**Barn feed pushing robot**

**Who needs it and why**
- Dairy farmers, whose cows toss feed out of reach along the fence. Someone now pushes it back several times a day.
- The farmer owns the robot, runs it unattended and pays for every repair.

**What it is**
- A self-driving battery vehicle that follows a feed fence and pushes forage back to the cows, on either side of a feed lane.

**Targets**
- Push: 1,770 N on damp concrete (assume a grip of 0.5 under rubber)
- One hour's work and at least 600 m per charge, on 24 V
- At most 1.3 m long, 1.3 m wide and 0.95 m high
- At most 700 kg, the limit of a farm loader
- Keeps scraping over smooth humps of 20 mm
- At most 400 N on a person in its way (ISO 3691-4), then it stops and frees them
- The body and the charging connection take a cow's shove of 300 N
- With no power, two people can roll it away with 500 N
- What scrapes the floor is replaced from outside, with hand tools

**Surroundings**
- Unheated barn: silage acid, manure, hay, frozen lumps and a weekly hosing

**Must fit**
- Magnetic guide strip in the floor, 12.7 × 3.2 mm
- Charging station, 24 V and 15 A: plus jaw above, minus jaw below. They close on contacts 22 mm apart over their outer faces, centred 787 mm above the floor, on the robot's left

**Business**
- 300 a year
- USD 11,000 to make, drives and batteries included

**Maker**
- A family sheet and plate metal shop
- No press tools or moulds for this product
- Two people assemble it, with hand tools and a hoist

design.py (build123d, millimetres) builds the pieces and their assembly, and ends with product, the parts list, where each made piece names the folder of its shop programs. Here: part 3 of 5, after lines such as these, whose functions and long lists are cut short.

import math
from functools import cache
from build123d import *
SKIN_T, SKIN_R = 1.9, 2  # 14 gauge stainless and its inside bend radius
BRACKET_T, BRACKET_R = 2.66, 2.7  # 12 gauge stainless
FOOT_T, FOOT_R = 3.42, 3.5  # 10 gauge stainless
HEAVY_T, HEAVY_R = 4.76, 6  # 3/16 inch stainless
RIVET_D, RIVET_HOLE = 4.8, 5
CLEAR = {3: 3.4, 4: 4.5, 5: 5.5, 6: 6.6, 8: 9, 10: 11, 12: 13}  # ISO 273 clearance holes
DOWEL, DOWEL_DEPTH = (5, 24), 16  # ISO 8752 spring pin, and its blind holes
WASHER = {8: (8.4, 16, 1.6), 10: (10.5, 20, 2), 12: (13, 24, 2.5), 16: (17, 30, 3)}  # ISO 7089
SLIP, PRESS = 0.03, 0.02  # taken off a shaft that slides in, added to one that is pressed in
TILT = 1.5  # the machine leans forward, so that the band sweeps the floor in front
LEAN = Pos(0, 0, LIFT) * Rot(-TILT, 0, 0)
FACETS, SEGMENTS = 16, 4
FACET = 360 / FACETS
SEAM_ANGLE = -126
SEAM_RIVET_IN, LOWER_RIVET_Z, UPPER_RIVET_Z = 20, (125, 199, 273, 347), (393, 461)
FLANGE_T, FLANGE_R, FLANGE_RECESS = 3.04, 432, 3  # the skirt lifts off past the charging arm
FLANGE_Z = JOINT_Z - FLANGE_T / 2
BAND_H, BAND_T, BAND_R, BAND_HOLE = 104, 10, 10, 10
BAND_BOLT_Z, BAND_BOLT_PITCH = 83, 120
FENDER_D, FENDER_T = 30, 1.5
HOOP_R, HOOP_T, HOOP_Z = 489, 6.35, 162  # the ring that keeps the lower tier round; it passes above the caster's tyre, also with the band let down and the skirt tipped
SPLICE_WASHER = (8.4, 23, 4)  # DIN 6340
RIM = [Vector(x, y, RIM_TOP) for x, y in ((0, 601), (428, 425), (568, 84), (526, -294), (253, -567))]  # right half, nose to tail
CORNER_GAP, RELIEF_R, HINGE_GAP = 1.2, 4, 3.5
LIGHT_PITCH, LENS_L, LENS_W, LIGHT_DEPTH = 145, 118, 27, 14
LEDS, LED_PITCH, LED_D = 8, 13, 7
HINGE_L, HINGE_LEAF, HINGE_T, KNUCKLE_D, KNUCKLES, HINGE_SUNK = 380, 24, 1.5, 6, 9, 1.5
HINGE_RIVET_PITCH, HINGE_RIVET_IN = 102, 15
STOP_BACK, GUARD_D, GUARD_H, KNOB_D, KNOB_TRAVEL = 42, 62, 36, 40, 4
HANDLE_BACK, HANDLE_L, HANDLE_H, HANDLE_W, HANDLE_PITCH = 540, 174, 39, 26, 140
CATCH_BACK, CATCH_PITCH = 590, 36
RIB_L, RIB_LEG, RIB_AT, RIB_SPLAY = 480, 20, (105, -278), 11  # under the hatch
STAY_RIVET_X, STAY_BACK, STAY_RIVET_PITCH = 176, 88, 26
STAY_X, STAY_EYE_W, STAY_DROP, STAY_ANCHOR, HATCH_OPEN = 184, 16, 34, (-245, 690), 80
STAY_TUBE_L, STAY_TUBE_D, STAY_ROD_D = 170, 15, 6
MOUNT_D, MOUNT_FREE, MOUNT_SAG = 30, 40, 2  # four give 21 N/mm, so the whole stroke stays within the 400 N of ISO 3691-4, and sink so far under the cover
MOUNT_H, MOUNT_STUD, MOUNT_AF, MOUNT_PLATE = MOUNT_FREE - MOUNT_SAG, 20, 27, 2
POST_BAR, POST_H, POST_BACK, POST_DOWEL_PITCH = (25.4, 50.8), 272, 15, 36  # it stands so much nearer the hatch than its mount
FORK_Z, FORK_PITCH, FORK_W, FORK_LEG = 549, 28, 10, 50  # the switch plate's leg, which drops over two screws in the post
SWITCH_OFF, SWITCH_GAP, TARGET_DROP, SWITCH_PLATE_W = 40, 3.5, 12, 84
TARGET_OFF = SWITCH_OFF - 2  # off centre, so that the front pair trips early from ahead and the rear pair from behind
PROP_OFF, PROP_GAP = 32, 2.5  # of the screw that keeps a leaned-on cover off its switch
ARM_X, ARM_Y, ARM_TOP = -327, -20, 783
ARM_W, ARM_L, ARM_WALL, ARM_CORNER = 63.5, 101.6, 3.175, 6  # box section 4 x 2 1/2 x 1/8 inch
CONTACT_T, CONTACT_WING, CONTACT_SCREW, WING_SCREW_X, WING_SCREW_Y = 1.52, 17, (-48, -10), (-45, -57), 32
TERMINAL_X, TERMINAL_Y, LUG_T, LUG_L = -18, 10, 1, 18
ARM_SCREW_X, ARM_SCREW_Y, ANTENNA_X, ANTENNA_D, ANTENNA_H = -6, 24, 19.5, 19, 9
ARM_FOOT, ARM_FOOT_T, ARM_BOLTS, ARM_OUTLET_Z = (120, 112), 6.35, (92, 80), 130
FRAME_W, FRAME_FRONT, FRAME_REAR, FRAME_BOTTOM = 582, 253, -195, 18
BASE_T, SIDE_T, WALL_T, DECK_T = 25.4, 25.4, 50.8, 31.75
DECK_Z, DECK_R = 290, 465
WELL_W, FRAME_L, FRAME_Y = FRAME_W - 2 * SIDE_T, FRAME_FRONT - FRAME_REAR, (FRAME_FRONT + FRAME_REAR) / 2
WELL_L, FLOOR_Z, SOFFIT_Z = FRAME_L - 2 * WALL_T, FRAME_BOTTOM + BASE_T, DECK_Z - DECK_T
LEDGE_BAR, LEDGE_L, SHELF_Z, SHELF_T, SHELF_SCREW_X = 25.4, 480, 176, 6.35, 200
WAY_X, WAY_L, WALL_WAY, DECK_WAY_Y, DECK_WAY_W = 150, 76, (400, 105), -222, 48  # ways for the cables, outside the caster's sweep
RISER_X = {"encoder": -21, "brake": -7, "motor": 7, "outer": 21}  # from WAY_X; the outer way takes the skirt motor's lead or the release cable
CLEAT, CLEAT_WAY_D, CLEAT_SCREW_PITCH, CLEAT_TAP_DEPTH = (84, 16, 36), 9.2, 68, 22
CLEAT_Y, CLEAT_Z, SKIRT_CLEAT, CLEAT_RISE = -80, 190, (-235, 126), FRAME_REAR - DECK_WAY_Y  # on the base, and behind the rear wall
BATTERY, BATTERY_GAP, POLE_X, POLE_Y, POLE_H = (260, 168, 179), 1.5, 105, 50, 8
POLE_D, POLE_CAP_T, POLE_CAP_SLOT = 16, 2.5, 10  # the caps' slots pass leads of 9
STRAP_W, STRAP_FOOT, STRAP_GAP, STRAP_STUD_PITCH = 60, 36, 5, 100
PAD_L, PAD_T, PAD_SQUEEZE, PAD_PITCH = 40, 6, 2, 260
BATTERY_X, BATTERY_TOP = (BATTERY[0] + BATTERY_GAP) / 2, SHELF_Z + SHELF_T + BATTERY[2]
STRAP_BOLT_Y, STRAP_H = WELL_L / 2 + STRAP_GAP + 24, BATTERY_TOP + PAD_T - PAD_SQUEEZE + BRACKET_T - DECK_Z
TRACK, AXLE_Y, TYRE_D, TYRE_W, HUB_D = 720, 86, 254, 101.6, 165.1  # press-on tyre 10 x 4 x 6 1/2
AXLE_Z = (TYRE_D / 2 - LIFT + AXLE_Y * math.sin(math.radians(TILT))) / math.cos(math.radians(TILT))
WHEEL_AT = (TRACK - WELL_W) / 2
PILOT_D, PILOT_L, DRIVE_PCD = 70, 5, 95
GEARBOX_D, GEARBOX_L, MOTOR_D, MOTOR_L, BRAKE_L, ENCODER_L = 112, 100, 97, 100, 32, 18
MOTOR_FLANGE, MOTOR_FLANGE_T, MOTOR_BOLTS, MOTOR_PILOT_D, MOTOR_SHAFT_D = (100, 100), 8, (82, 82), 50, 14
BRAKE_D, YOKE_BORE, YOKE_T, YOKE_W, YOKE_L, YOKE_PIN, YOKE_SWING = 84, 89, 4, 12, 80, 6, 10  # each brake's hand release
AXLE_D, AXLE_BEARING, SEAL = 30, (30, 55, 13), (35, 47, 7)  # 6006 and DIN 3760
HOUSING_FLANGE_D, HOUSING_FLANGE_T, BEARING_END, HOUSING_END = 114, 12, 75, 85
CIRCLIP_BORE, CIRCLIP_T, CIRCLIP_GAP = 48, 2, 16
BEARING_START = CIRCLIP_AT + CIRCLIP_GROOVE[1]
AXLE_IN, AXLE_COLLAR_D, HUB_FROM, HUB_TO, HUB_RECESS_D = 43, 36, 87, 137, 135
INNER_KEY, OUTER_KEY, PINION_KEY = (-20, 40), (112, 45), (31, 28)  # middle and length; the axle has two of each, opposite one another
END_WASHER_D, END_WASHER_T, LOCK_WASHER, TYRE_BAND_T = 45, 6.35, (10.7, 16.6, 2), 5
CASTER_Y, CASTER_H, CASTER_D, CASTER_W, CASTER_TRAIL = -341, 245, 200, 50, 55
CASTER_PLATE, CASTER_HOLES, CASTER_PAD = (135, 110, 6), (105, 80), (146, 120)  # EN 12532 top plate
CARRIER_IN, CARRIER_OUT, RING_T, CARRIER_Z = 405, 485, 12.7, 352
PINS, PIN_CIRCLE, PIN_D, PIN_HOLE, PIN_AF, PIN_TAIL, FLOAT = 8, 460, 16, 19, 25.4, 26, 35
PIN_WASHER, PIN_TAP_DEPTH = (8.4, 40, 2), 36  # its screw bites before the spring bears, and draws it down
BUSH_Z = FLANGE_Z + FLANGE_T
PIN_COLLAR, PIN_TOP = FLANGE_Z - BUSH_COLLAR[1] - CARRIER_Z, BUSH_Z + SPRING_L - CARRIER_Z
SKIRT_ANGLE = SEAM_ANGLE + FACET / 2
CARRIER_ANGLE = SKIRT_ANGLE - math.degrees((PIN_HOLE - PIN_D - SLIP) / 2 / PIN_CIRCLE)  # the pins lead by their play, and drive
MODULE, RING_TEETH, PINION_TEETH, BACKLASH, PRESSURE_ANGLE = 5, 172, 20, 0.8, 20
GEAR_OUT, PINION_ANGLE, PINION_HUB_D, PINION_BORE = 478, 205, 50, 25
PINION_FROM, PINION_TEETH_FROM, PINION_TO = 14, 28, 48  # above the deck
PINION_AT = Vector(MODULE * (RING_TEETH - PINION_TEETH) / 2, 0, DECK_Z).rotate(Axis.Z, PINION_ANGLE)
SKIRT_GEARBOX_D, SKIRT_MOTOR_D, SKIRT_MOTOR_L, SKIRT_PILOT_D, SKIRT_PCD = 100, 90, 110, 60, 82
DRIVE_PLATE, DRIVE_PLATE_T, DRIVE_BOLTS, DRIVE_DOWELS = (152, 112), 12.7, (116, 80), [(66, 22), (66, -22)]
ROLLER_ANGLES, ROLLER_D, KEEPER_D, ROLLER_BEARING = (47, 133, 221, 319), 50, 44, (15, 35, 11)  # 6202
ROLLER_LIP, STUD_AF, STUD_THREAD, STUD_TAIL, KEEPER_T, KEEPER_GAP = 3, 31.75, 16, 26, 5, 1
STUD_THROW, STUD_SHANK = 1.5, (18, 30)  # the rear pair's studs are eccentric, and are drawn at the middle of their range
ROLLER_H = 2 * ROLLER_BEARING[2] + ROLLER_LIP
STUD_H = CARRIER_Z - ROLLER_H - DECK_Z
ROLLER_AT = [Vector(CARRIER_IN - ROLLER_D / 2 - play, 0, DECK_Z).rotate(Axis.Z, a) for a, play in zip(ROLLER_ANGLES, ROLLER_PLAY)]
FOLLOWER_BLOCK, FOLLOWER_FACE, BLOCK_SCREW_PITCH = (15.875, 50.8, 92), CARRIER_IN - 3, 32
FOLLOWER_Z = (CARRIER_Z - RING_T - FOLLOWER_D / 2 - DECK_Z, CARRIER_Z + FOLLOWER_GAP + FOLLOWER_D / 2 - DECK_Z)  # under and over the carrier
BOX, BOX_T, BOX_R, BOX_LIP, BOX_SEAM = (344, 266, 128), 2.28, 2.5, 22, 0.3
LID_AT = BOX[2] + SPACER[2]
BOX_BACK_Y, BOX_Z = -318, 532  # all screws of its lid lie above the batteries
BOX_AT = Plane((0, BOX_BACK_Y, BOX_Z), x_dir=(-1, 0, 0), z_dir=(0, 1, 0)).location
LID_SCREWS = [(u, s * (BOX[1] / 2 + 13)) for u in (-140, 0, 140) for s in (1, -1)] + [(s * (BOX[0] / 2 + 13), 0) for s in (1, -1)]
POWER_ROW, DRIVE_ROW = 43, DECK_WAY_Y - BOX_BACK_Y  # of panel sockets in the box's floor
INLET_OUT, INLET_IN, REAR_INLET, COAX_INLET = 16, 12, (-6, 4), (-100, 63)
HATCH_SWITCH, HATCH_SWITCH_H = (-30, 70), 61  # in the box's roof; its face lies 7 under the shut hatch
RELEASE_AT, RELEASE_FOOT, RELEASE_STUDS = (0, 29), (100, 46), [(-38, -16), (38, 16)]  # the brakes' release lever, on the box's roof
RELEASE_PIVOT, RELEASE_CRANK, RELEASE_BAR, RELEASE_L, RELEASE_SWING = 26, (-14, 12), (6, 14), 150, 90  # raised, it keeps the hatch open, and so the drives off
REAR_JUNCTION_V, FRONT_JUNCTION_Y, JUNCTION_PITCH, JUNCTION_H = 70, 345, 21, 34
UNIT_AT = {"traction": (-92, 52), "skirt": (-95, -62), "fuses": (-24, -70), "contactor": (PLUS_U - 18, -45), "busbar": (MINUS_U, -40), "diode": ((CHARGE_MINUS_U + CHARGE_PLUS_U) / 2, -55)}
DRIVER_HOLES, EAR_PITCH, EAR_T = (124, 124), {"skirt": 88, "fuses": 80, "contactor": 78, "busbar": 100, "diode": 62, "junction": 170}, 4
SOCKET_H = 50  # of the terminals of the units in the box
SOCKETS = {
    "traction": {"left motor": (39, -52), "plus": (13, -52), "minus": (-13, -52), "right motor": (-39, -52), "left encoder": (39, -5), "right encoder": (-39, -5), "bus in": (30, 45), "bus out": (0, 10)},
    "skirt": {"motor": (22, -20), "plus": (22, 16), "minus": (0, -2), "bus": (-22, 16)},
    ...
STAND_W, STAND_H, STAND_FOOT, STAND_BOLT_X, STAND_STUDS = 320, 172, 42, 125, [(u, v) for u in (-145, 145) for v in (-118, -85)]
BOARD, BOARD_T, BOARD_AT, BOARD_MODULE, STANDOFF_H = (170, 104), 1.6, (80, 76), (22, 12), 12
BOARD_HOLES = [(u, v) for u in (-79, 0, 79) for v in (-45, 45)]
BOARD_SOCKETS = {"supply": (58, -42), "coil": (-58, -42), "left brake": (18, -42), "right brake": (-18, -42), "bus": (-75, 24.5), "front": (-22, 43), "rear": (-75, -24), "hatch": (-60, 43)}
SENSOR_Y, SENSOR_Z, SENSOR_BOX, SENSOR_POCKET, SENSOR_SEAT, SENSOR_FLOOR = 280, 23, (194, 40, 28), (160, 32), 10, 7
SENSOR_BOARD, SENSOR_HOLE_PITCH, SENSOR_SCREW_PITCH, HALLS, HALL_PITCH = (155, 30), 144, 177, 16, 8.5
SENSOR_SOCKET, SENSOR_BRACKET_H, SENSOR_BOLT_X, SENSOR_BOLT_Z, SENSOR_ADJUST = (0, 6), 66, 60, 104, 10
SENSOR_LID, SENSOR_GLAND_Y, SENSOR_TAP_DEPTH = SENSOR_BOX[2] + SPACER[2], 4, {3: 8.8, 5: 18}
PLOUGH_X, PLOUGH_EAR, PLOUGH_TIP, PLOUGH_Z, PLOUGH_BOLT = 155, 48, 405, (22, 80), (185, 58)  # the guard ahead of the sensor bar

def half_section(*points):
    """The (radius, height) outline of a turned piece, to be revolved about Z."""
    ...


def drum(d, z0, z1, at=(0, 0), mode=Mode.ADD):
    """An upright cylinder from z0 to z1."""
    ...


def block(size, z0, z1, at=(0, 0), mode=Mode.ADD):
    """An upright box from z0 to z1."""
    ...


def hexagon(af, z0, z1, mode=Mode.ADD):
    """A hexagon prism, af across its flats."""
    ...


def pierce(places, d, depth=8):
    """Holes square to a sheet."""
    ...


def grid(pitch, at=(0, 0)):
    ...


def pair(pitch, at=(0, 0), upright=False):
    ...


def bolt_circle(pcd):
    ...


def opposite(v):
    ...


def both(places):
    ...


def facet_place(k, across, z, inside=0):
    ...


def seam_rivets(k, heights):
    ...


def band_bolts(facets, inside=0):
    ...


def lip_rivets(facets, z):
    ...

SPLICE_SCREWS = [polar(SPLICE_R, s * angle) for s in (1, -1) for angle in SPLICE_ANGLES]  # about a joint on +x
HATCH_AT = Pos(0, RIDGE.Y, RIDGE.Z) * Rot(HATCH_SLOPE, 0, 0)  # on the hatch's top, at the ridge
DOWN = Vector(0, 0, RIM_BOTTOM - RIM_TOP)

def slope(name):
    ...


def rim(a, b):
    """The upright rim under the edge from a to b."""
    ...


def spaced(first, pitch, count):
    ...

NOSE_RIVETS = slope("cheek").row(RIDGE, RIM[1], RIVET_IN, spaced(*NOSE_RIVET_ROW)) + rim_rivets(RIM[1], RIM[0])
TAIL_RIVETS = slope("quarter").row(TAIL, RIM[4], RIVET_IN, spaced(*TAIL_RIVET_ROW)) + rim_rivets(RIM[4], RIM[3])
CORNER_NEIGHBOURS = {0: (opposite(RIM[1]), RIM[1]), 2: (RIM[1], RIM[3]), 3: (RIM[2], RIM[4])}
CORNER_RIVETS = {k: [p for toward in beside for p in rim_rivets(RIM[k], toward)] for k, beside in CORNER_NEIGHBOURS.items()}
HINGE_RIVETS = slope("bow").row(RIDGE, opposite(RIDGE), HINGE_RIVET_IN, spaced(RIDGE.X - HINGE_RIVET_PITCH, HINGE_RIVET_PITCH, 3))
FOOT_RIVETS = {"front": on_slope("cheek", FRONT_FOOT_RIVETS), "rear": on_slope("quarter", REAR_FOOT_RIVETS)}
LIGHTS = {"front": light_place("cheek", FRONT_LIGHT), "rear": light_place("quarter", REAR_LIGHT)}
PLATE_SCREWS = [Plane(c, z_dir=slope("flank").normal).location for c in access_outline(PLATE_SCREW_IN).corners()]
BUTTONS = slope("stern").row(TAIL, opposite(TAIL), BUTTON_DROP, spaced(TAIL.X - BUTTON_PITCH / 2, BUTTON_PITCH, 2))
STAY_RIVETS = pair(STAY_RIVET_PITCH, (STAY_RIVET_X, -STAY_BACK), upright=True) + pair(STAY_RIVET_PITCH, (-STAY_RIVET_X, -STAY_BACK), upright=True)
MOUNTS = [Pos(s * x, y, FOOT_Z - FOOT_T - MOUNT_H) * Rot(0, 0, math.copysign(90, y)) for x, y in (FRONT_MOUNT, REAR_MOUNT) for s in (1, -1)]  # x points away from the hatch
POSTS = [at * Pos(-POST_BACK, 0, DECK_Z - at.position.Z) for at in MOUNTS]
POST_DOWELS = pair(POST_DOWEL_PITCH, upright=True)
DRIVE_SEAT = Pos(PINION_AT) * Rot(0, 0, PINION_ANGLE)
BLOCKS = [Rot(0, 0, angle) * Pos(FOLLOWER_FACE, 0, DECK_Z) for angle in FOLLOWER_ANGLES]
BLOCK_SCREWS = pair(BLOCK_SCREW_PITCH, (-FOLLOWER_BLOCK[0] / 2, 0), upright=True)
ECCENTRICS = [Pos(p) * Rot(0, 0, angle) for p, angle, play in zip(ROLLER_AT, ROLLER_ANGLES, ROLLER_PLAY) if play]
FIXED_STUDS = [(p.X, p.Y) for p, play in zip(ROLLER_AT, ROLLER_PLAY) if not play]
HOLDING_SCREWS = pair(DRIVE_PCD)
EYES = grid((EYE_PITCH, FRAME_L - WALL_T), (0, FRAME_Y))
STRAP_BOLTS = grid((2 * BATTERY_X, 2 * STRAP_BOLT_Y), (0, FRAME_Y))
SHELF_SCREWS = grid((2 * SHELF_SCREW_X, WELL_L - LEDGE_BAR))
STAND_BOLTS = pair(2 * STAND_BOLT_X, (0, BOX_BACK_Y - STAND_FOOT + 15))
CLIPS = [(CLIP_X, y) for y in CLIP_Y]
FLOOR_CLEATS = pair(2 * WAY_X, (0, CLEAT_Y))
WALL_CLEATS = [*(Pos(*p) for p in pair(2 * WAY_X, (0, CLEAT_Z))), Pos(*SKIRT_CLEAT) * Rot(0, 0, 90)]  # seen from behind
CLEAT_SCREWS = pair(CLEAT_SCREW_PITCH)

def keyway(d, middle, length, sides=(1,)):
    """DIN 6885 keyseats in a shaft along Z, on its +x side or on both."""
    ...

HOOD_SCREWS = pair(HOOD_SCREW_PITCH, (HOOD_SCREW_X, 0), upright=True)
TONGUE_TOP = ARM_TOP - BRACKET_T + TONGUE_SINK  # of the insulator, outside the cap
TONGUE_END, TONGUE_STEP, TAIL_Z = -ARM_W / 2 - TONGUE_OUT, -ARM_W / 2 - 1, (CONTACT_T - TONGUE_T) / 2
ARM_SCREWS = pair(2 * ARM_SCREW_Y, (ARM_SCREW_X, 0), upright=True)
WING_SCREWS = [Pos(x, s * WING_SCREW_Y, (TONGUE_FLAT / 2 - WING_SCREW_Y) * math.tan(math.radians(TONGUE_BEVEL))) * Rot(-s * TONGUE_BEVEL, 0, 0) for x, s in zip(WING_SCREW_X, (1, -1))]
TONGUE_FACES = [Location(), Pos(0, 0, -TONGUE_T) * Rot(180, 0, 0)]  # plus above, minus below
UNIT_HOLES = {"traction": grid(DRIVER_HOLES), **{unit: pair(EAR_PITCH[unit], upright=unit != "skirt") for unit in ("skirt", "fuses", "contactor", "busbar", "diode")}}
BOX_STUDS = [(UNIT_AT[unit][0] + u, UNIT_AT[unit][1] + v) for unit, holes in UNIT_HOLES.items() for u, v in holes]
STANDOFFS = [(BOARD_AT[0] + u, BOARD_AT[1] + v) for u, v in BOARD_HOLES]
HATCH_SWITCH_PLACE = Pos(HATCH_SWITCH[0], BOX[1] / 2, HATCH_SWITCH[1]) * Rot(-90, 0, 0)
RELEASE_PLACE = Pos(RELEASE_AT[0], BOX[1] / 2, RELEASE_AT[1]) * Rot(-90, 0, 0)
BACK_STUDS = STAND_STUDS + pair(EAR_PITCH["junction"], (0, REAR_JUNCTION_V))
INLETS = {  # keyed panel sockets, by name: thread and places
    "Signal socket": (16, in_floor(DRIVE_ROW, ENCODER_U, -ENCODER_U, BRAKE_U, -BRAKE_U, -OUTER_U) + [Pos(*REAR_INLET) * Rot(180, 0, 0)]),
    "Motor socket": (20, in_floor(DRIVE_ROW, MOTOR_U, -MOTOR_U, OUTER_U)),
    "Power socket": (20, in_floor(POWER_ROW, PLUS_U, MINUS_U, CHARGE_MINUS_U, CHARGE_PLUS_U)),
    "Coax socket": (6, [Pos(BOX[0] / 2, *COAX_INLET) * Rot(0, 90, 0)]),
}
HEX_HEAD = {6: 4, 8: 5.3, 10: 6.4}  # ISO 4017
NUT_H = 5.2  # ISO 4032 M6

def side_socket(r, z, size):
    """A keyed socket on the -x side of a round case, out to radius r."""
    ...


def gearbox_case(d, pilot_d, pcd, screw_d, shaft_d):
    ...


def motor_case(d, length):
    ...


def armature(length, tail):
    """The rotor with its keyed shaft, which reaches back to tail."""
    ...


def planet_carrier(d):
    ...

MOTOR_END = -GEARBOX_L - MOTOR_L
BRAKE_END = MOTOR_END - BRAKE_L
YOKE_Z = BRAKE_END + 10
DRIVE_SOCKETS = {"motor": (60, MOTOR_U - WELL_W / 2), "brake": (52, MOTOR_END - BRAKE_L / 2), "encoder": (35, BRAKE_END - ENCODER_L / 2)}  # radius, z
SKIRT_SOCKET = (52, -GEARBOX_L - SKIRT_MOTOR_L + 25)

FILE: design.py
def make_brake_yoke():
    """The brake's hand release: drawn away from the motor, it lifts the armature off the disc, and the brake's springs bring it back."""
    outside = YOKE_BORE + 2 * YOKE_T
    with BuildPart() as yoke:
        drum(outside, YOKE_Z - YOKE_W / 2, YOKE_Z + YOKE_W / 2)
        block((YOKE_L, YOKE_W), YOKE_Z - YOKE_T / 2, YOKE_Z + YOKE_T / 2, ((YOKE_L + YOKE_W) / 2, 0))
        drum(YOKE_BORE, BRAKE_END, MOTOR_END, mode=Mode.SUBTRACT)
        block((outside, outside), BRAKE_END, MOTOR_END, (-(outside + YOKE_W) / 2, 0), Mode.SUBTRACT)
        drum(2, BRAKE_END, MOTOR_END, (YOKE_L, 0), Mode.SUBTRACT)
        with Locations((0, 0, YOKE_Z)):
            Cylinder(YOKE_PIN / 2 + SLIP, 2 * outside, rotation=(90, 0, 0), mode=Mode.SUBTRACT)
    return yoke.part


def make_release_base():
    """Drawn under the lever's pivot, with the cable's adjuster toward -x; the floor and the end of its slot stop the lever."""
    (thickness, depth), length = RELEASE_BAR, RELEASE_FOOT[0]
    with BuildPart() as base:
        with BuildSketch():
            RectangleRounded(*RELEASE_FOOT, 5)
        extrude(amount=EAR_T)
        pierce(RELEASE_STUDS, CLEAR[5])
        block((length - 20, 16), 0, RELEASE_PIVOT + 11, (-10, 0))
        block((length, thickness + 0.2), RELEASE_PIVOT - depth / 2, 2 * RELEASE_PIVOT, ((length - depth) / 2, 0), Mode.SUBTRACT)
        block((3 * depth, thickness + 0.2), 0, RELEASE_PIVOT, mode=Mode.SUBTRACT)
        pierce([Pos(-length / 2, 0, RELEASE_CRANK[1]) * Rot(0, 90, 0)], 2, length / 2)
        with Locations((0, 0, RELEASE_PIVOT)):
            Cylinder(3, 18, rotation=(90, 0, 0))
    return base.part


def make_release_lever():
    """Lies along +x with the brakes on; upright, its crank has drawn the wire, and its pawl holds it there."""
    # The pawl, its ratchet and its thumb button are left out
    thickness, depth = RELEASE_BAR
    with BuildPart() as lever:
        with BuildSketch(Plane.XZ):
            SlotArc(Edge.make_line((0, RELEASE_PIVOT), (RELEASE_L / 2, RELEASE_PIVOT)), depth)
            SlotArc(Edge.make_line((0, RELEASE_PIVOT), RELEASE_CRANK), 8)
        extrude(amount=thickness / 2, both=True)
        with Locations((0.75 * RELEASE_L, 0, RELEASE_PIVOT)):
            Cylinder(9, RELEASE_L / 2, rotation=(0, 90, 0))
        pierce([Pos(0, 0, RELEASE_PIVOT) * Rot(90, 0, 0)], 6 + 2 * SLIP)
    return lever.part


def make_traction_encoder():
    with BuildPart() as encoder:
        drum(52, BRAKE_END - ENCODER_L, BRAKE_END)
        drum(40, BRAKE_END - ENCODER_L + 3, BRAKE_END, mode=Mode.SUBTRACT)
        side_socket(*DRIVE_SOCKETS["encoder"], 12)
    return encoder.part


def make_skirt_gearbox():
    with BuildPart() as case:
        gearbox_case(SKIRT_GEARBOX_D, SKIRT_PILOT_D, SKIRT_PCD, 8, 35)
    return case.part


def make_skirt_output():
    with BuildPart() as output:
        planet_carrier(70)
        drum(35, -45.1, PINION_FROM)
        drum(PINION_BORE - SLIP, PINION_FROM, PINION_TO - 1)
        keyway(PINION_BORE, *PINION_KEY)
        drum(10, PINION_TO - 29, PINION_TO, mode=Mode.SUBTRACT)
    return output.part


def make_skirt_motor():
    with BuildPart() as case:
        motor_case(SKIRT_MOTOR_D, SKIRT_MOTOR_L)
        side_socket(*SKIRT_SOCKET, 18)
    return case.part


def make_skirt_rotor():
    with BuildPart() as rotor:
        armature(SKIRT_MOTOR_L, 2 - GEARBOX_L - SKIRT_MOTOR_L)
    return rotor.part


CASTER_AXLE = (0, -CASTER_TRAIL, CASTER_D / 2 - CASTER_H)


def make_caster_plate():
    with BuildPart() as plate:
        with BuildSketch():
            RectangleRounded(*CASTER_PLATE[:2], 12)
            with Locations(*grid(CASTER_HOLES)):
                Circle(CLEAR[10] / 2, mode=Mode.SUBTRACT)
        extrude(amount=-CASTER_PLATE[2])
        drum(88, -20, -CASTER_PLATE[2])  # ball race
        drum(24, -26.1, -20)  # king pin
        drum(40, -32, -26.1)
    return plate.part


def make_caster_fork():
    _, y, z = CASTER_AXLE
    with BuildPart() as fork:
        with BuildSketch(Plane.YZ):
            Polygon((y - 20, z - 4), (y - 10, z - 18), (y + 10, z - 18), (y + 20, z - 4), (36, -40), (36, -20), (-44, -20), (-52, -40), align=None)
        extrude(amount=CASTER_W / 2 + 11, both=True)
        block((CASTER_W + 10, 200), z - 20, -26, mode=Mode.SUBTRACT)
        drum(88, -26, -20)
        Hole(24.06 / 2)
        with Locations(CASTER_AXLE):
            Cylinder(10, CASTER_W + 34, rotation=(0, 90, 0))
    return fork.part


def make_caster_wheel():
    r, half = CASTER_D / 2, CASTER_W / 2
    side = [(10.03, half + 4.9), (28, half + 4.9), (32, 8), (r - 24, 8), (r - 18, half), (r - 4, half), (r, half - 4)]
    with BuildPart() as wheel:
        revolve(half_section(*[(x, -z) for x, z in side], *side[::-1]), Axis.Z)
    return wheel.part


# ================================================================ bought: fittings of the cover
BOW_FALL = slope("bow").normal.get_angle(slope("top").normal)
KNUCKLE = (0, -HINGE_SUNK * math.tan(math.radians(BOW_FALL / 2)), -HINGE_SUNK)  # on the hinge's axis, from the ridge
HINGE_AXIS = Axis((HATCH_AT * Pos(KNUCKLE)).position, (-1, 0, 0))
STAY_HEAD, STAY_HEEL = (HATCH_AT * Pos(STAY_X, -STAY_BACK, -STAY_DROP)).position, Vector(STAY_X, *STAY_ANCHOR)
STAY_L = (STAY_HEAD - STAY_HEEL).length
STAY_STROKE = (HINGE_AXIS.position + (STAY_HEAD - HINGE_AXIS.position).rotate(-Axis.X, HATCH_OPEN) - STAY_HEEL).length - STAY_L


def hinge_leaf(first):
    """A leaf under the sheet on the -y side of the ridge, with every second knuckle."""
    pitch = HINGE_L / KNUCKLES
    block((HINGE_L, HINGE_LEAF - HINGE_GAP), -SKIN_T - HINGE_T, -SKIN_T, (0, -(HINGE_LEAF + HINGE_GAP) / 2))
    for x in spaced((first + 0.5) * pitch - HINGE_L / 2, 2 * pitch, (KNUCKLES + 1 - first) // 2):
        block((pitch - 0.2, 2), -SKIN_T - HINGE_T, -SKIN_T, (x, 1 - HINGE_GAP))
        with Locations(Pos(KNUCKLE) * Pos(x, 0, 0)):
            Cylinder(KNUCKLE_D / 2, pitch - 0.2, rotation=(0, 90, 0))


def make_fixed_leaf():
    with BuildPart() as leaf:
        hinge_leaf(0)
        with Locations(KNUCKLE):
            Cylinder(1.5, HINGE_L - 0.2, rotation=(0, 90, 0))
        pierce([(x, -HINGE_RIVET_IN) for x in spaced(-HINGE_RIVET_PITCH, HINGE_RIVET_PITCH, 3)], RIVET_HOLE)
    return leaf.part


def make_hatch_leaf():
    with BuildPart() as leaf:
        hinge_leaf(1)
        with Locations(KNUCKLE):
            Cylinder(1.53, HINGE_L, rotation=(0, 90, 0), mode=Mode.SUBTRACT)
    return leaf.part


def stay_eye(z):
    with Locations((0, 0, z)):
        Cylinder(7.5, STAY_EYE_W, rotation=(0, 90, 0))
        Cylinder(4.02, STAY_EYE_W, rotation=(0, 90, 0), mode=Mode.SUBTRACT)


def make_stay_tube():
    with BuildPart() as tube:
        drum(8, 6, 16)
        drum(STAY_TUBE_D, 16, STAY_TUBE_L + 16)
        drum(STAY_TUBE_D - 3, 22, STAY_TUBE_L + 6, mode=Mode.SUBTRACT)
        drum(STAY_ROD_D + 0.06, STAY_TUBE_L, STAY_TUBE_L + 16, mode=Mode.SUBTRACT)
        stay_eye(0)
    return tube.part


def make_stay_rod():
    piston = STAY_TUBE_L + 6 - STAY_STROKE
    with BuildPart() as rod:
        drum(STAY_TUBE_D - 3.06, piston - 8, piston)
        drum(STAY_ROD_D, piston, STAY_L - 6)
        stay_eye(STAY_L)
    return rod.part


def make_handle():
    half, grip = HANDLE_L / 2, HANDLE_H - 11
    with BuildPart() as handle:
        with BuildSketch(Plane.XZ) as bow:
            Polygon((-half, 0), (half, 0), (half - 30, HANDLE_H), (30 - half, HANDLE_H), align=None)
            fillet(bow.vertices().group_by(Axis.Y)[-1], 36)
            Polygon((33 - half, 0), (half - 33, 0), (half - 40, grip), (40 - half, grip), align=None, mode=Mode.SUBTRACT)
            fillet([v for v in bow.vertices() if abs(v.Y - grip) < 1e-6], 16)
        extrude(amount=HANDLE_W / 2, both=True)
        fillet([e for face in handle.faces().filter_by(Axis.Y) for e in face.edges() if e.center().Z > 1], 4)
        with Locations(*pair(HANDLE_PITCH)):
            Hole(8 / 2, 13)
    return handle.part


STOP_DEPTH, BUTTON_DEPTH = 48, 36


def make_stop_guard():
    """The stop button's fixed part: a scalloped collar, and the barrel with its two closed contacts."""
    with BuildPart() as guard:
        drum(GUARD_D, 0, GUARD_H)
        drum(GUARD_D - 8, 5, GUARD_H, mode=Mode.SUBTRACT)
        with Locations((0, 0, GUARD_H + 1)):
            Cylinder(23, GUARD_D, rotation=(90, 0, 0), mode=Mode.SUBTRACT)
        drum(28, 5, 22 - KNOB_TRAVEL)
        drum(22, -14, 0)
        drum(20, -STOP_DEPTH, -14)
        drum(12.06, 0, 22, mode=Mode.SUBTRACT)
        drum(16, -10, 0, mode=Mode.SUBTRACT)
    return guard.part


def make_stop_knob():
    with BuildPart() as knob:
        revolve(half_section((0, -3), (7.5, -3), (7.5, 0), (6, 0), (6, 22), (KNOB_D / 2 - 3, 22), (KNOB_D / 2, 26), (KNOB_D / 2, 31), (KNOB_D / 2 - 5, 33.5), (0, 34.5)), Axis.Z)
    return knob.part


def make_push_button():
    with BuildPart() as button:
        revolve(half_section((0, -BUTTON_DEPTH), (9, -BUTTON_DEPTH), (9, -14), (11, -14), (11, 0), (14, 0), (14, 1), (12, 3), (9, 3), (9, 1.5), (8, 1.5), (8, 3.5), (0, 3.5)), Axis.Z)
    return button.part


LIGHT_LEAD = Vector(40, 0, -LIGHT_DEPTH)


def make_light_bar():
    """Sits behind its slot, with the lens just proud of the cover."""
    with BuildPart() as light:
        block((LENS_L, LENS_W), -SKIN_T, 2)
        chamfer(light.edges().group_by(Axis.Z)[-1], 1.5)
        with Locations((0, 0, 2)), GridLocations(LED_PITCH, 0, LEDS, 1):
            Cone(LED_D / 2, LED_D / 4, 0.8, align=(Align.CENTER, Align.CENTER, Align.MIN))
        with BuildSketch(Plane.XY.offset(-SKIN_T)):
            RectangleRounded(LENS_L + 6, LENS_W + 5, 3)
            SlotCenterToCenter(LIGHT_PITCH, 12)
        extrude(amount=SKIN_T - LIGHT_DEPTH)
        with Locations(*pair(LIGHT_PITCH)):
            Hole(4 / 2, 12)
    return light.part


def make_rubber_mount():
    """At its height under the cover. Both end plates have spanner flats, so that it is tightened without twist."""
    with BuildPart() as mount:
        drum(MOUNT_D, MOUNT_PLATE, MOUNT_H - MOUNT_PLATE)
        with BuildSketch(Plane.XY, Plane.XY.offset(MOUNT_H - MOUNT_PLATE)):
            Circle(MOUNT_D / 2)
            Rectangle(MOUNT_AF, MOUNT_D, mode=Mode.INTERSECT)
        extrude(amount=MOUNT_PLATE)
        drum(8, -MOUNT_STUD, 0)
        drum(8, MOUNT_H - 11, MOUNT_H, mode=Mode.SUBTRACT)
    return mount.part


SWITCH_TAIL, SWITCH_TOP = 26, HEAVY_T + MOUNT_H - TARGET_DROP - SWITCH_GAP


def make_collision_switch():
    """Looks up at a screw's head of its own size, which a push from any side takes away; its thread and nut set the gap."""
    with BuildPart() as switch:
        drum(12, -16, SWITCH_TOP)
        hexagon(17, -4, 0)
        drum(10, -SWITCH_TAIL, -16)
    return switch.part


# ================================================================ bought: electrics
def make_battery():
    """Its plus pole lies toward +x."""
    with BuildPart() as battery:
        with BuildSketch():
            RectangleRounded(*BATTERY[:2], 6)
        extrude(amount=BATTERY[2])
        for pole in pair(2 * POLE_X, (0, POLE_Y)):
            drum(POLE_D, BATTERY[2], BATTERY[2] + POLE_H + 3, pole)
    return battery.part


def make_pole_cap(*leads):
    """Insulates a pole, and is pushed over it once its leads are bolted on. Drawn from the leads' axis, with a slot at the angle of each."""
    foot, top = 2 - POLE_H, 5
    with BuildPart() as cap:
        drum(POLE_D + 2 * POLE_CAP_T, foot, top + POLE_CAP_T)
        drum(POLE_D, foot, top, mode=Mode.SUBTRACT)
        for angle in leads:
            with Locations(Rot(0, 0, angle)):
                block((POLE_D, POLE_CAP_SLOT), foot, top, (POLE_D / 2, 0), Mode.SUBTRACT)
    return cap.part


def ears(holes, d=CLEAR[5], width=16):
    """The mounting foot of an electric unit, through two holes."""
    with BuildSketch() as foot:
        SlotCenterPoint((0, 0), holes[0], width)
        with Locations(*holes):
            Circle(d / 2, mode=Mode.SUBTRACT)
    extrude(foot.sketch, EAR_T)


def keyed_sockets(unit, height):
    for u, v in SOCKETS[unit].values():
        block((14, 14), height, SOCKET_H, (u, v))
        block((3, 1.5), height, SOCKET_H, (u, v + 7.75))


def make_traction_driver():
    with BuildPart() as driver:
        block([v + 16 for v in DRIVER_HOLES], 0, EAR_T)
        pierce(UNIT_HOLES["traction"], CLEAR[5])
        block((DRIVER_HOLES[0] - 20, DRIVER_HOLES[1] + 16), EAR_T, 34)
        keyed_sockets("traction", 34)
    return driver.part


def box_unit(unit, size):
    with BuildPart() as case:
        ears(UNIT_HOLES[unit])
        block(size[:2], 0, size[2])
        keyed_sockets(unit, size[2])
    return case.part


def make_skirt_driver():
    return box_unit("skirt", (70, 70, 34))


def make_fuse_block():
    return box_unit("fuses", (20, 66, 34))


def make_contactor():
    return box_unit("contactor", (54, 60, 34))


def make_busbar():
    return box_unit("busbar", (18, 82, 34))


def make_charge_diode():
    return box_unit("diode", (50, 44, 34))


STRAP_POLE, STRAP_POLE_Z = 25, 26


def make_main_fuse():
    with BuildPart() as fuse:
        ears(pair(STRAP_STUD_PITCH))
        block((80, 40), 0, STRAP_POLE_Z + 10)
    return fuse.part


def make_disconnect():
    with BuildPart() as switch:
        ears(pair(STRAP_STUD_PITCH))
        block((80, 56), 0, STRAP_POLE_Z + 10)
        drum(46, STRAP_POLE_Z + 10, STRAP_POLE_Z + 18)
        block((46, 10), STRAP_POLE_Z + 18, STRAP_POLE_Z + 34)
    return switch.part


ANTENNA_STUD = 6


def make_antenna():
    with BuildPart() as antenna:
        with BuildSketch(Plane.XZ) as section:
            Ellipse(ANTENNA_D / 2, ANTENNA_H)
            Rectangle(ANTENNA_D, ANTENNA_D, align=Align.MIN, mode=Mode.INTERSECT)
        revolve(section.sketch, Axis.Z)
        drum(6, -ANTENNA_STUD, 0)
    return antenna.part


def make_hatch_switch():
    with BuildPart() as switch:
        drum(18, -INLET_IN, HATCH_SWITCH_H)
    return switch.part


def make_junction_block():
    """Six M12 sockets, and one for the trunk cable."""
    with BuildPart() as junction:
        ears(pair(EAR_PITCH["junction"]), CLEAR[6])
        block((7 * JUNCTION_PITCH + 3, 30), 0, 22)
        for u in spaced(-3 * JUNCTION_PITCH, JUNCTION_PITCH, 7):
            drum(15, 22, JUNCTION_H, (u, 0))
    return junction.part


# ================================================================ where every copy stands, in chassis coordinates
FLIP = Rot(180, 0, 0)
SIDES = (1, -1)  # right, left
AXLES = [Plane((s * WELL_W / 2, AXLE_Y, AXLE_Z), x_dir=(0, 1, 0), z_dir=(s, 0, 0)).location for s in SIDES]
CARRIER, SKIRT = Rot(0, 0, CARRIER_ANGLE), Rot(0, 0, SKIRT_ANGLE)
DRIVE = Pos(PINION_AT)
GEAR_LAG = (PINION_ANGLE - CARRIER_ANGLE) % (360 / RING_TEETH)  # from the pinion back to the ring's nearest tooth gap
PINION = DRIVE * Rot(0, 0, PINION_ANGLE - GEAR_LAG * RING_TEETH / PINION_TEETH)
CASTER = LEAN.inverse() * Pos(0, CASTER_Y, CASTER_H)
ARM = Pos(ARM_X, ARM_Y, 0)
SENSOR = Pos(0, SENSOR_Y, SENSOR_Z) * Rot(0, 0, 180)  # the Hall sensors lie on the side away from the steel
SENSOR_GLAND = SENSOR * Pos(0, SENSOR_GLAND_Y, SENSOR_LID + BRACKET_T)
STRAPS = [Pos(s * BATTERY_X, FRAME_Y, DECK_Z) * Rot(0, 0, 90) for s in SIDES]
STRAP_TOPS = [at * Pos(0, 0, STRAP_H) for at in STRAPS]
JUNCTIONS = [Pos(0, FRONT_JUNCTION_Y, DECK_Z), BOX_AT * Pos(0, REAR_JUNCTION_V) * Rot(0, 180, 0)]
STAY_ENDS = [(Vector(s * p.X, p.Y, p.Z), s) for p in (STAY_HEAD, STAY_HEEL) for s in SIDES]
STAY_PINS = [Plane(p + Vector(s * STAY_EYE_W / 2, 0, 0), z_dir=(-s, 0, 0)).location for p, s in STAY_ENDS]
STAYS = [Plane(p, x_dir=(1, 0, 0), z_dir=STAY_HEEL - STAY_HEAD).location for p, _ in STAY_ENDS[:2]]
ALL_LIGHTS = [at for place in LIGHTS.values() for at in both([place])]
BOARD_PLACE = BOX_AT * Pos(*BOARD_AT, STANDOFF_H)


def on(frames, points, z=0, turn=Location()):
    """Places at (x, y) points and one height, in each of the frames."""
    return [frame * Pos(x, y, z) * turn for frame in ([frames] if isinstance(frames, Location) else frames) for x, y in points]


def raised(frames, *heights, turn=Location()):
    return [frame * Pos(0, 0, z) * turn for frame in frames for z in heights]


def around(frame, count, first=0):
    return [frame * Rot(0, 0, first + k * 360 / count) for k in range(count)]


def turned_over(k):
    """Takes the angle at corner k of the rim, upside down, to the robot's left."""
    out = sum((rim(RIM[k], p).normal for p in CORNER_NEIGHBOURS[k]), Vector())
    return Plane(opposite(RIM[k]) + DOWN, opposite(out), (0, 0, -1)).location * Plane(RIM[k], out, (0, 0, 1)).location.inverse()


def pole(side, row, sign):
    """A battery's pole: side and row are 1 for right and front, sign 1 for plus."""
    return Vector(side * BATTERY_X + sign * POLE_X, FRAME_Y + row * (BATTERY[1] + BATTERY_GAP) / 2 + POLE_Y, BATTERY_TOP + POLE_H - 2)


CHASSIS = Location()
PIN_PLACES = [at * Pos(PIN_CIRCLE, 0, CARRIER_Z) for at in around(CARRIER, PINS)]
SHAFT_ENDS = raised(AXLES, HUB_TO) + raised([PINION], PINION_TO)
ROLLERS = [Pos(p) for p in ROLLER_AT]
PROPS = [at * Pos(SWITCH_OFF, s * PROP_OFF) for at, s in zip(MOUNTS, 2 * SIDES)]
TARGETS = on(MOUNTS, [(TARGET_OFF, 0)], MOUNT_H)
FORK_SEATS = on([at * Plane.YZ.offset(-POST_BAR[0] / 2 - HEAVY_T).location for at in POSTS], pair(FORK_PITCH, (0, FORK_Z - DECK_Z)), turn=FLIP)
FOLLOWERS = [at * Pos(0, 0, z) * Rot(0, 90, 0) for z in FOLLOWER_Z for at in BLOCKS]
BUSHES = [at * Pos(PIN_CIRCLE, 0, BUSH_Z) for at in around(SKIRT, PINS)]
PLOUGH = Pos(0, FRAME_FRONT) * Rot(-90, 0, 0)
CONTACTS = [ARM * Pos(0, 0, TONGUE_TOP) * face for face in TONGUE_FACES]
TERMINALS = on(ARM, pair(2 * TERMINAL_Y, (TERMINAL_X, 0), upright=True), TONGUE_TOP + TAIL_Z)
INLET_PLACES = {name: [BOX_AT * at for at in places] for name, (_, places) in INLETS.items()}
BRACKET_SEATS = on(Pos(0, FRAME_FRONT + BRACKET_T, SENSOR_BOLT_Z) * Rot(-90, 0, 0), pair(2 * SENSOR_BOLT_X))
BAND_PLACES = [SKIRT * at for at in band_bolts(range(FACETS), -BAND_T)]
SPLICES = around(Pos(0, 0, HOOP_Z), SEGMENTS, SEAM_ANGLE)
CLEAT_PLACES = [*on(CHASSIS, FLOOR_CLEATS, FLOOR_Z), *(Pos(0, FRAME_REAR) * Rot(90, 0, 0) * at for at in WALL_CLEATS)]
RELEASE = BOX_AT * RELEASE_PLACE
AT = {
    "Base plate": [Pos(0, FRAME_Y, FRAME_BOTTOM)],
    "Side plate": raised(AXLES[:1], 0, -WELL_W - SIDE_T),
    "Front wall": [Pos(0, FRAME_FRONT - WALL_T, FLOOR_Z) * Rot(90, 180, 0)],
    "Rear wall": [Pos(0, FRAME_REAR + WALL_T, FLOOR_Z) * Rot(90, 0, 0)],
    "Shelf ledge": on(CHASSIS, pair(WELL_L - LEDGE_BAR, (0, FRAME_Y), upright=True), SHELF_Z),
    "Deck": [Pos(0, 0, DECK_Z)],
    "Caster pad": [CASTER],
    "Lifting eye": on(CHASSIS, EYES, DECK_Z),
    "Dowel": on(POSTS, POST_DOWELS, -DOWEL[1] / 2) + on(DRIVE_SEAT, DRIVE_DOWELS, -DOWEL[1] / 2),
    **{name: AXLES for name in ("Traction gearbox", "Traction input", "Traction output", "Traction motor", "Traction rotor", "Traction brake", "Brake yoke", "Traction encoder", "Axle", "Axle housing", "Wheel hub")},
    **{name: raised(AXLES, BEARING_START, BEARING_END - AXLE_BEARING[2]) for name in ("Axle bearing inner", "Axle bearing outer")},
    "Axle circlip": raised(AXLES, BEARING_START - CIRCLIP_T),
    "Axle seal": raised(AXLES, BEARING_END + 2),
    "Seal sleeve": raised(AXLES, BEARING_END),
    "Gearbox key": [key for at in raised(AXLES, INNER_KEY[0]) for key in around(at, 2)],
    "Hub key": [key for at in raised(AXLES, OUTER_KEY[0]) for key in around(at, 2)],
    "Holding screw": on(AXLES, HOLDING_SCREWS, SIDE_T),
    "Housing screw": on(AXLES, bolt_circle(DRIVE_PCD), SIDE_T + HOUSING_FLANGE_T),
    **{name: raised(AXLES, WHEEL_AT) for name in ("Tyre", "Tyre band")},
    "End washer": SHAFT_ENDS,
    "Lock washer": raised(SHAFT_ENDS, END_WASHER_T),
    "End screw": raised(SHAFT_ENDS, END_WASHER_T + LOCK_WASHER[2]),
    "Caster plate": [CASTER],
    "Caster fork": [CASTER],
    "Caster wheel": [CASTER * Pos(CASTER_AXLE) * Rot(0, 90, 0)],
    "Caster screw": on(CASTER, grid(CASTER_HOLES), -CASTER_PLATE[2], FLIP),
    "Sensor housing": [SENSOR],
    "Sensor board": raised([SENSOR], SENSOR_SEAT),
    "Sensor gasket": raised([SENSOR], SENSOR_BOX[2]),
    "Sensor bracket": raised([SENSOR], SENSOR_LID, turn=Rot(0, 0, -90)),
    "Sensor screw": on(SENSOR, pair(SENSOR_SCREW_PITCH), SENSOR_LID + BRACKET_T),
    "Bracket washer": BRACKET_SEATS,
    "Bracket screw": raised(BRACKET_SEATS, WASHER[8][2]),
    "Sensor guard": [PLOUGH],
    "Guard screw": on(PLOUGH, pair(2 * PLOUGH_BOLT[0], (0, -PLOUGH_BOLT[1])), HEAVY_T),
    "Battery shelf": [Pos(0, FRAME_Y, SHELF_Z + SHELF_T)],
    "Shelf screw": on(Pos(0, FRAME_Y), SHELF_SCREWS, SHELF_Z + SHELF_T),
    "Battery": on(CHASSIS, grid((2 * BATTERY_X, BATTERY[1] + BATTERY_GAP), (0, FRAME_Y)), SHELF_Z + SHELF_T),
    "Pole cap": [Pos(pole(-s, row, s)) * Rot(0, 0, 90 - 90 * s) for row in SIDES for s in SIDES] + [Pos(pole(s, 1, s)) * Rot(0, 0, -90) for s in SIDES],
    "Corner pole cap": [Pos(pole(1, -1, 1)) * Rot(0, 0, 90)],
    "Straight pole cap": [Pos(pole(-1, -1, -1)) * Rot(0, 0, 90)],
    "Battery strap": STRAPS,
    "Strap stud": on(STRAP_TOPS, pair(STRAP_STUD_PITCH), -BRACKET_T),
    "Strap pad": on(STRAP_TOPS, pair(PAD_PITCH), -BRACKET_T - PAD_T),
    "Strap nut": on(STRAP_TOPS, pair(STRAP_STUD_PITCH), EAR_T),
    "Strap screw": on(CHASSIS, STRAP_BOLTS, DECK_Z + BRACKET_T),
    "Main fuse": STRAP_TOPS[:1],
    "Disconnect": STRAP_TOPS[1:],
    "Drive plate": [DRIVE_SEAT],
    "Skirt gearbox": [DRIVE],
    "Skirt motor": [DRIVE * Rot(0, 0, 90)],
    "Motor screw": on([*AXLES, DRIVE], grid(MOTOR_BOLTS), -GEARBOX_L - MOTOR_FLANGE_T, FLIP),

    **{name: [PINION] for name in ("Skirt rotor", "Skirt input", "Skirt output", "Pinion")},
    "Pinion key": raised([PINION], PINION_KEY[0]),
    "Gearbox screw": on(DRIVE, bolt_circle(SKIRT_PCD), DRIVE_PLATE_T),
    "Drive washer": on(DRIVE_SEAT, grid(DRIVE_BOLTS), DRIVE_PLATE_T),
    "Drive screw": on(DRIVE_SEAT, grid(DRIVE_BOLTS), DRIVE_PLATE_T + WASHER[10][2]),
    "Pinion hood": raised([DRIVE_SEAT], DRIVE_PLATE_T),
    "Hood screw": on(DRIVE_SEAT, HOOD_SCREWS, DRIVE_PLATE_T + SKIN_T),
    "Roller stud": on(CHASSIS, FIXED_STUDS, DECK_Z),
    "Eccentric stud": ECCENTRICS,
    "Stud washer": on(ECCENTRICS, [(0, STUD_THROW)], -DECK_T, FLIP),
    "Stud nut": on(ECCENTRICS, [(0, STUD_THROW)], -DECK_T - WASHER[STUD_THREAD][2], FLIP),
    "Roller": raised(ROLLERS, STUD_H),
    **{name: raised(ROLLERS, STUD_H, STUD_H + ROLLER_BEARING[2]) for name in ("Roller bearing inner", "Roller bearing outer")},
    "Roller keeper": raised(ROLLERS, STUD_H + ROLLER_H - ROLLER_LIP),
    "Keeper screw": raised(ROLLERS, STUD_H + ROLLER_H + KEEPER_GAP + KEEPER_T),
    "Follower block": BLOCKS,
    "Block screw": on(BLOCKS, BLOCK_SCREWS, FOLLOWER_BLOCK[2]),
    "Follower stud": FOLLOWERS,
    "Follower roller": FOLLOWERS,
    "Follower washer": raised(FOLLOWERS, -FOLLOWER_BLOCK[0], turn=FLIP),
    "Follower nut": raised(FOLLOWERS, -FOLLOWER_BLOCK[0] - WASHER[12][2], turn=FLIP),
    "Carrier ring": raised([CARRIER], CARRIER_Z),
    "Gear ring": raised([CARRIER], CARRIER_Z - 2 * RING_T),
    "Drive pin": PIN_PLACES,
    "Pin washer": raised(PIN_PLACES, PIN_TOP),
    "Pin screw": raised(PIN_PLACES, PIN_TOP + PIN_WASHER[2]),
    "Pin bush": BUSHES,
    "Pin spring": BUSHES,
    "Lower segment": around(SKIRT, SEGMENTS),
    "Upper segment": around(SKIRT, SEGMENTS),
    "Flange sector": raised(around(SKIRT, SEGMENTS, 2 * FACET), FLANGE_Z),
    "Seam rivet": [turn * at for heights in (LOWER_RIVET_Z, UPPER_RIVET_Z) for turn in around(SKIRT, SEGMENTS) for at in seam_rivets(0, heights)],
    "Flange rivet": [SKIRT * at for at in lip_rivets(range(FACETS), FLANGE_Z + FLANGE_T + SKIN_T)],
    "Band half": around(SKIRT, 2, 5 * FACET),
    "Band washer": BAND_PLACES,
    "Band bolt": raised(BAND_PLACES, FENDER_T),
    "Hoop sector": raised(around(SKIRT, SEGMENTS), HOOP_Z),
    "Hoop splice": raised(SPLICES, HOOP_T),
    "Splice washer": on(SPLICES, SPLICE_SCREWS, turn=FLIP),
    "Splice screw": on(SPLICES, SPLICE_SCREWS, -SPLICE_WASHER[2], FLIP),
    "Nut strip": [SKIRT * facet_place(k, 0, BAND_BOLT_Z, SKIN_T) for k in range(FACETS)],
    "Control box": [BOX_AT],
    "Box stud": on(BOX_AT, BOX_STUDS) + on(BOX_AT, BACK_STUDS, BOX_T, FLIP) + on(RELEASE, RELEASE_STUDS, -BOX_T),
    "Box nut": on(BOX_AT, BOX_STUDS, BOX_T + EAR_T) + on(BOX_AT, STAND_STUDS, -HEAVY_T, FLIP) + on(JUNCTIONS[1], pair(EAR_PITCH["junction"]), EAR_T) + on(RELEASE, RELEASE_STUDS, EAR_T),
    "Release base": [RELEASE],
    "Release lever": [RELEASE],
    "Standoff": on(BOX_AT, STANDOFFS),
    "Control board": [BOARD_PLACE],
    "Board screw": on(BOARD_PLACE, BOARD_HOLES, BOARD_T) + on(SENSOR, pair(SENSOR_HOLE_PITCH), SENSOR_SEAT + BOARD_T),
    **{name: on(BOX_AT, [UNIT_AT[unit]], BOX_T) for name, unit in {"Traction driver": "traction", "Skirt driver": "skirt", "Fuse block": "fuses", "Contactor": "contactor", "Busbar": "busbar", "Charge diode": "diode"}.items()},
    "Gland": [SENSOR_GLAND],
    **INLET_PLACES,
    "Gland nut": raised([SENSOR_GLAND], -BRACKET_T, turn=FLIP) + raised(INLET_PLACES["Signal socket"], -BOX_T, turn=FLIP),
    "Socket nut": raised(INLET_PLACES["Motor socket"] + INLET_PLACES["Power socket"], -BOX_T, turn=FLIP),
    "Coax nut": raised(INLET_PLACES["Coax socket"], -BOX_T, turn=FLIP),
    "Hatch switch": [BOX_AT * HATCH_SWITCH_PLACE],
    "Switch nut": [BOX_AT * HATCH_SWITCH_PLACE, *raised([BOX_AT * HATCH_SWITCH_PLACE], -BOX_T, turn=FLIP)],
    "Lid nut": on(BOX_AT, LID_SCREWS, BOX[2] - BOX_T, FLIP),
    "Lid gasket": raised([BOX_AT], BOX[2]),
    "Gasket spacer": on(BOX_AT, LID_SCREWS, BOX[2]) + on(SENSOR, pair(SENSOR_SCREW_PITCH), SENSOR_BOX[2]),
    "Box lid": raised([BOX_AT], LID_AT),
    "Lid screw": on(BOX_AT, LID_SCREWS, LID_AT + BOX_T),
    "Box stand": [Pos(0, BOX_BACK_Y, DECK_Z) * Rot(0, 0, 90)],
    "Stand screw": on(CHASSIS, STAND_BOLTS, DECK_Z + HEAVY_T),
    "Junction block": JUNCTIONS,
    "Cable clip": on(CHASSIS, CLIPS, DECK_Z),
    "Cable cleat": CLEAT_PLACES,
    "Cleat screw": on(CLEAT_PLACES, CLEAT_SCREWS, CLEAT[2]),
    "Slot guard": on(CHASSIS, pair(2 * WAY_X, (0, DECK_WAY_Y)), DECK_Z),
    "Clip screw": on(CHASSIS, CLIPS, DECK_Z + 1.2) + on(JUNCTIONS[0], pair(EAR_PITCH["junction"]), EAR_T),
    "Arm foot": raised([ARM], DECK_Z),
    "Arm post": raised([ARM], DECK_Z + ARM_FOOT_T),
    "Arm cap": raised([ARM], ARM_TOP - BRACKET_T),
    "Arm grommet": [ARM * Pos(0, -ARM_L / 2, DECK_Z + ARM_FOOT_T + ARM_OUTLET_Z) * Rot(90, 0, 0)],
    "Arm screw": on(ARM, grid(ARM_BOLTS), DECK_Z + ARM_FOOT_T),
    "Tongue": raised([ARM], TONGUE_TOP),
    "Contact": CONTACTS,
    "Contact screw": on(CONTACTS, [CONTACT_SCREW], CONTACT_T),
    "Wing screw": raised([face * at for face in CONTACTS for at in WING_SCREWS], CONTACT_T),
    "Terminal bolt": TERMINALS,
    "Cable lug": raised(TERMINALS, -CONTACT_T, turn=FLIP),
    "Terminal nut": raised(TERMINALS, -CONTACT_T - LUG_T, turn=FLIP),
    "Tongue screw": on(ARM, ARM_SCREWS, ARM_TOP),
    "Antenna": on(ARM, [(ANTENNA_X, 0)], ARM_TOP),
    "Cover post": POSTS,
    "Post screw": raised(POSTS, -DECK_T, turn=FLIP),
    "Fork washer": FORK_SEATS,
    "Fork screw": raised(FORK_SEATS, WASHER[8][2]),
    "Switch plate": MOUNTS,
    "Prop nut": PROPS,
    "Prop screw": raised(PROPS, MOUNT_H - PROP_GAP - HEX_HEAD[6]),
    "Collision switch": on(MOUNTS, [(SWITCH_OFF, 0)], -HEAVY_T),
    "Rubber mount": MOUNTS,
    "Mount nut": raised(MOUNTS, -HEAVY_T, turn=FLIP),
    "Foot screw": raised(MOUNTS, MOUNT_H + FOOT_T),
    "Target screw": raised(TARGETS, HEX_HEAD[6] - TARGET_DROP, turn=FLIP),
    "Target nut": raised(TARGETS, -NUT_H) + raised(TARGETS, FOOT_T),
    **{name: [CHASSIS] for name in ("Right front foot", "Left front foot", "Right rear foot", "Left rear foot", "Nose panel", "Right panel", "Left panel", "Rear panel", "Nose corner", "Access plate", "Arm plate", "Arm collar")},
    "Side corner": [CHASSIS, turned_over(2)],
    "Quarter corner": [CHASSIS, turned_over(3)],
    "Cover rivet": both(NOSE_RIVETS + TAIL_RIVETS + CORNER_RIVETS[2] + CORNER_RIVETS[3]) + CORNER_RIVETS[0],
    "Foot rivet": both(FOOT_RIVETS["front"] + FOOT_RIVETS["rear"]),
    "Plate nut": raised(both(PLATE_SCREWS), -SKIN_T, turn=FLIP),
    "Plate screw": raised(both(PLATE_SCREWS), SKIN_T),
    "Light bar": ALL_LIGHTS,
    "Light screw": on(ALL_LIGHTS, pair(LIGHT_PITCH)),
    "Push button": BUTTONS,
    "Panel nut": raised([*BUTTONS, HATCH_AT * Pos(0, -STOP_BACK)], -SKIN_T, turn=FLIP),
    "Hatch": [HATCH_AT],
    "Hatch rib": [HATCH_AT * Pos(s * RIB_AT[0], RIB_AT[1], -SKIN_T) * Rot(0, 0, 90 + 90 * s - s * RIB_SPLAY) for s in SIDES],
    "Hatch leaf": [HATCH_AT],
    "Fixed leaf": [HATCH_AT * Rot(-BOW_FALL, 0, 180)],
    "Hinge rivet": HINGE_RIVETS,
    **{name: on(HATCH_AT, [(0, -STOP_BACK)]) for name in ("Stop guard", "Stop knob")},
    "Handle": on(HATCH_AT, [(0, -HANDLE_BACK)]),
    "Handle screw": on(HATCH_AT, pair(HANDLE_PITCH, (0, -HANDLE_BACK)), -SKIN_T, FLIP),
    "Hatch catch": on(HATCH_AT, [(0, -CATCH_BACK)], -SKIN_T, Rot(0, 0, -90)),
    "Catch rivet": on(HATCH_AT, pair(CATCH_PITCH, (0, -CATCH_BACK))),
    "Stay bracket": [HATCH_AT * Pos(s * STAY_RIVET_X, -STAY_BACK, -SKIN_T) * Rot(0, 0, 90 - 90 * s) for s in SIDES],
    "Stay rivet": on(HATCH_AT, STAY_RIVETS),
    "Stay tube": STAYS,
    "Stay rod": STAYS,
    "Stay pin": STAY_PINS,
    "Stay nut": raised(STAY_PINS[:2], -BRACKET_T, turn=FLIP) + raised(STAY_PINS[2:], -FOOT_T, turn=FLIP),
}


def placed(name, piece):
    return [piece.moved(LEAN * at) for at in AT[name]]


# ================================================================ cables
def spot(point):
    """A point of the chassis, as the product stands on the floor."""
    return [round(v, 3) for v in (LEAN * Pos(Vector(point))).position]


def way(direction):
    return [round(v, 6) for v in Vector(direction).normalized().rotate(Axis.X, -TILT)]


def point(place, *local):
    return (place * Pos(*local)).position


def lead(d, colour, *points, first="frame", bend=3.3):
    """A cable in straight runs through the points, bent round each corner at so many diameters."""
    points = [Vector(p) for p in points]
    through = [(points[0], points[1] - points[0])]
    for a, b, c in zip(points, points[1:], points[2:]):
        into, out = (b - a).normalized(), (c - b).normalized()
        back = bend * d * math.tan(math.radians(into.get_angle(out) / 2))
        if back > 0.5:
            through += [(b - into * back, into), (b + out * back, out)]
    through.append((points[-1], points[-1] - points[-2]))
    return {"d": d, "finish": f"{colour} rubber", "through": [[first if k < 3 else "frame", spot(p), way(v)] for k, (p, v) in enumerate(through)]}


def socket(unit, name, w=None):
    """A terminal in the control box, or the point above it at depth w."""
    if unit == "board":
        return point(BOX_AT, BOARD_AT[0] + BOARD_SOCKETS[name][0], BOARD_AT[1] + BOARD_SOCKETS[name][1], w or STANDOFF_H + BOARD_T)
    return point(BOX_AT, UNIT_AT[unit][0] + SOCKETS[unit][name][0], UNIT_AT[unit][1] + SOCKETS[unit][name][1], w or BOX_T + SOCKET_H)


def link(d, colour, start, end, w):
    return lead(d, colour, socket(*start), socket(*start, w), socket(*end, w), socket(*end))


def inlet(u, row, out=INLET_OUT):
    """A point on the axis of a panel socket in the box's floor, so far outside the box."""
    return point(BOX_AT, u, -BOX[1] / 2 - out, row)


def rising(d, colour, u, end, w, v):
    """Inside the box, from a socket of the front row up into a terminal."""
    return lead(d, colour, inlet(u, DRIVE_ROW, -INLET_IN), point(BOX_AT, u, v, DRIVE_ROW), socket(*end, w), socket(*end))


def from_below(d, colour, u, end, z, *run):
    """A run that passes under the box at height z and is plugged into the back row, and the lead from there to the underside of a terminal."""
    plug = inlet(u, POWER_ROW)
    return [lead(d, colour, *run, (plug.X, plug.Y, z), plug), lead(d, colour, inlet(u, POWER_ROW, -INLET_IN), socket(*end, POWER_ROW) - Vector(0, 0, 7))]


def through_window(x):
    """Through the cleat on the base and the rear wall's window, to below the cleat behind that wall."""
    return [(x, CLEAT_Y - 30, FLOOR_Z + CLEAT_RISE), (x, DECK_WAY_Y, AXLE_Z + 10)]


def through_deck(x, u):
    """Up through the wall's cleat and the deck, and only then inward, to a socket of the front row."""
    plug = inlet(u, DRIVE_ROW)
    return [(x, DECK_WAY_Y, DECK_Z + 18), plug - Vector(0, 0, 16), plug]


def port(junction, k, out=0):
    """Socket k of a junction block, counted from its middle toward the robot's right."""
    return point(JUNCTIONS[junction], k * JUNCTION_PITCH, 0, JUNCTION_H + out)


def drive_leads(s, part, d, colour, u, end, w, v):
    (r, z), off = DRIVE_SOCKETS[part], RISER_X[part]
    start, x = point(AXLES[s < 0], -r, 0, z), s * (WAY_X + off)
    run = [(start.X, off / 2, AXLE_Z), (x, CLEAT_Y + 28 + off / 2, FLOOR_Z + CLEAT_RISE), *through_window(x), *through_deck(x, -s * u)]
    return [lead(d, colour, start, *run), rising(d, colour, -s * u, end, w, v)]
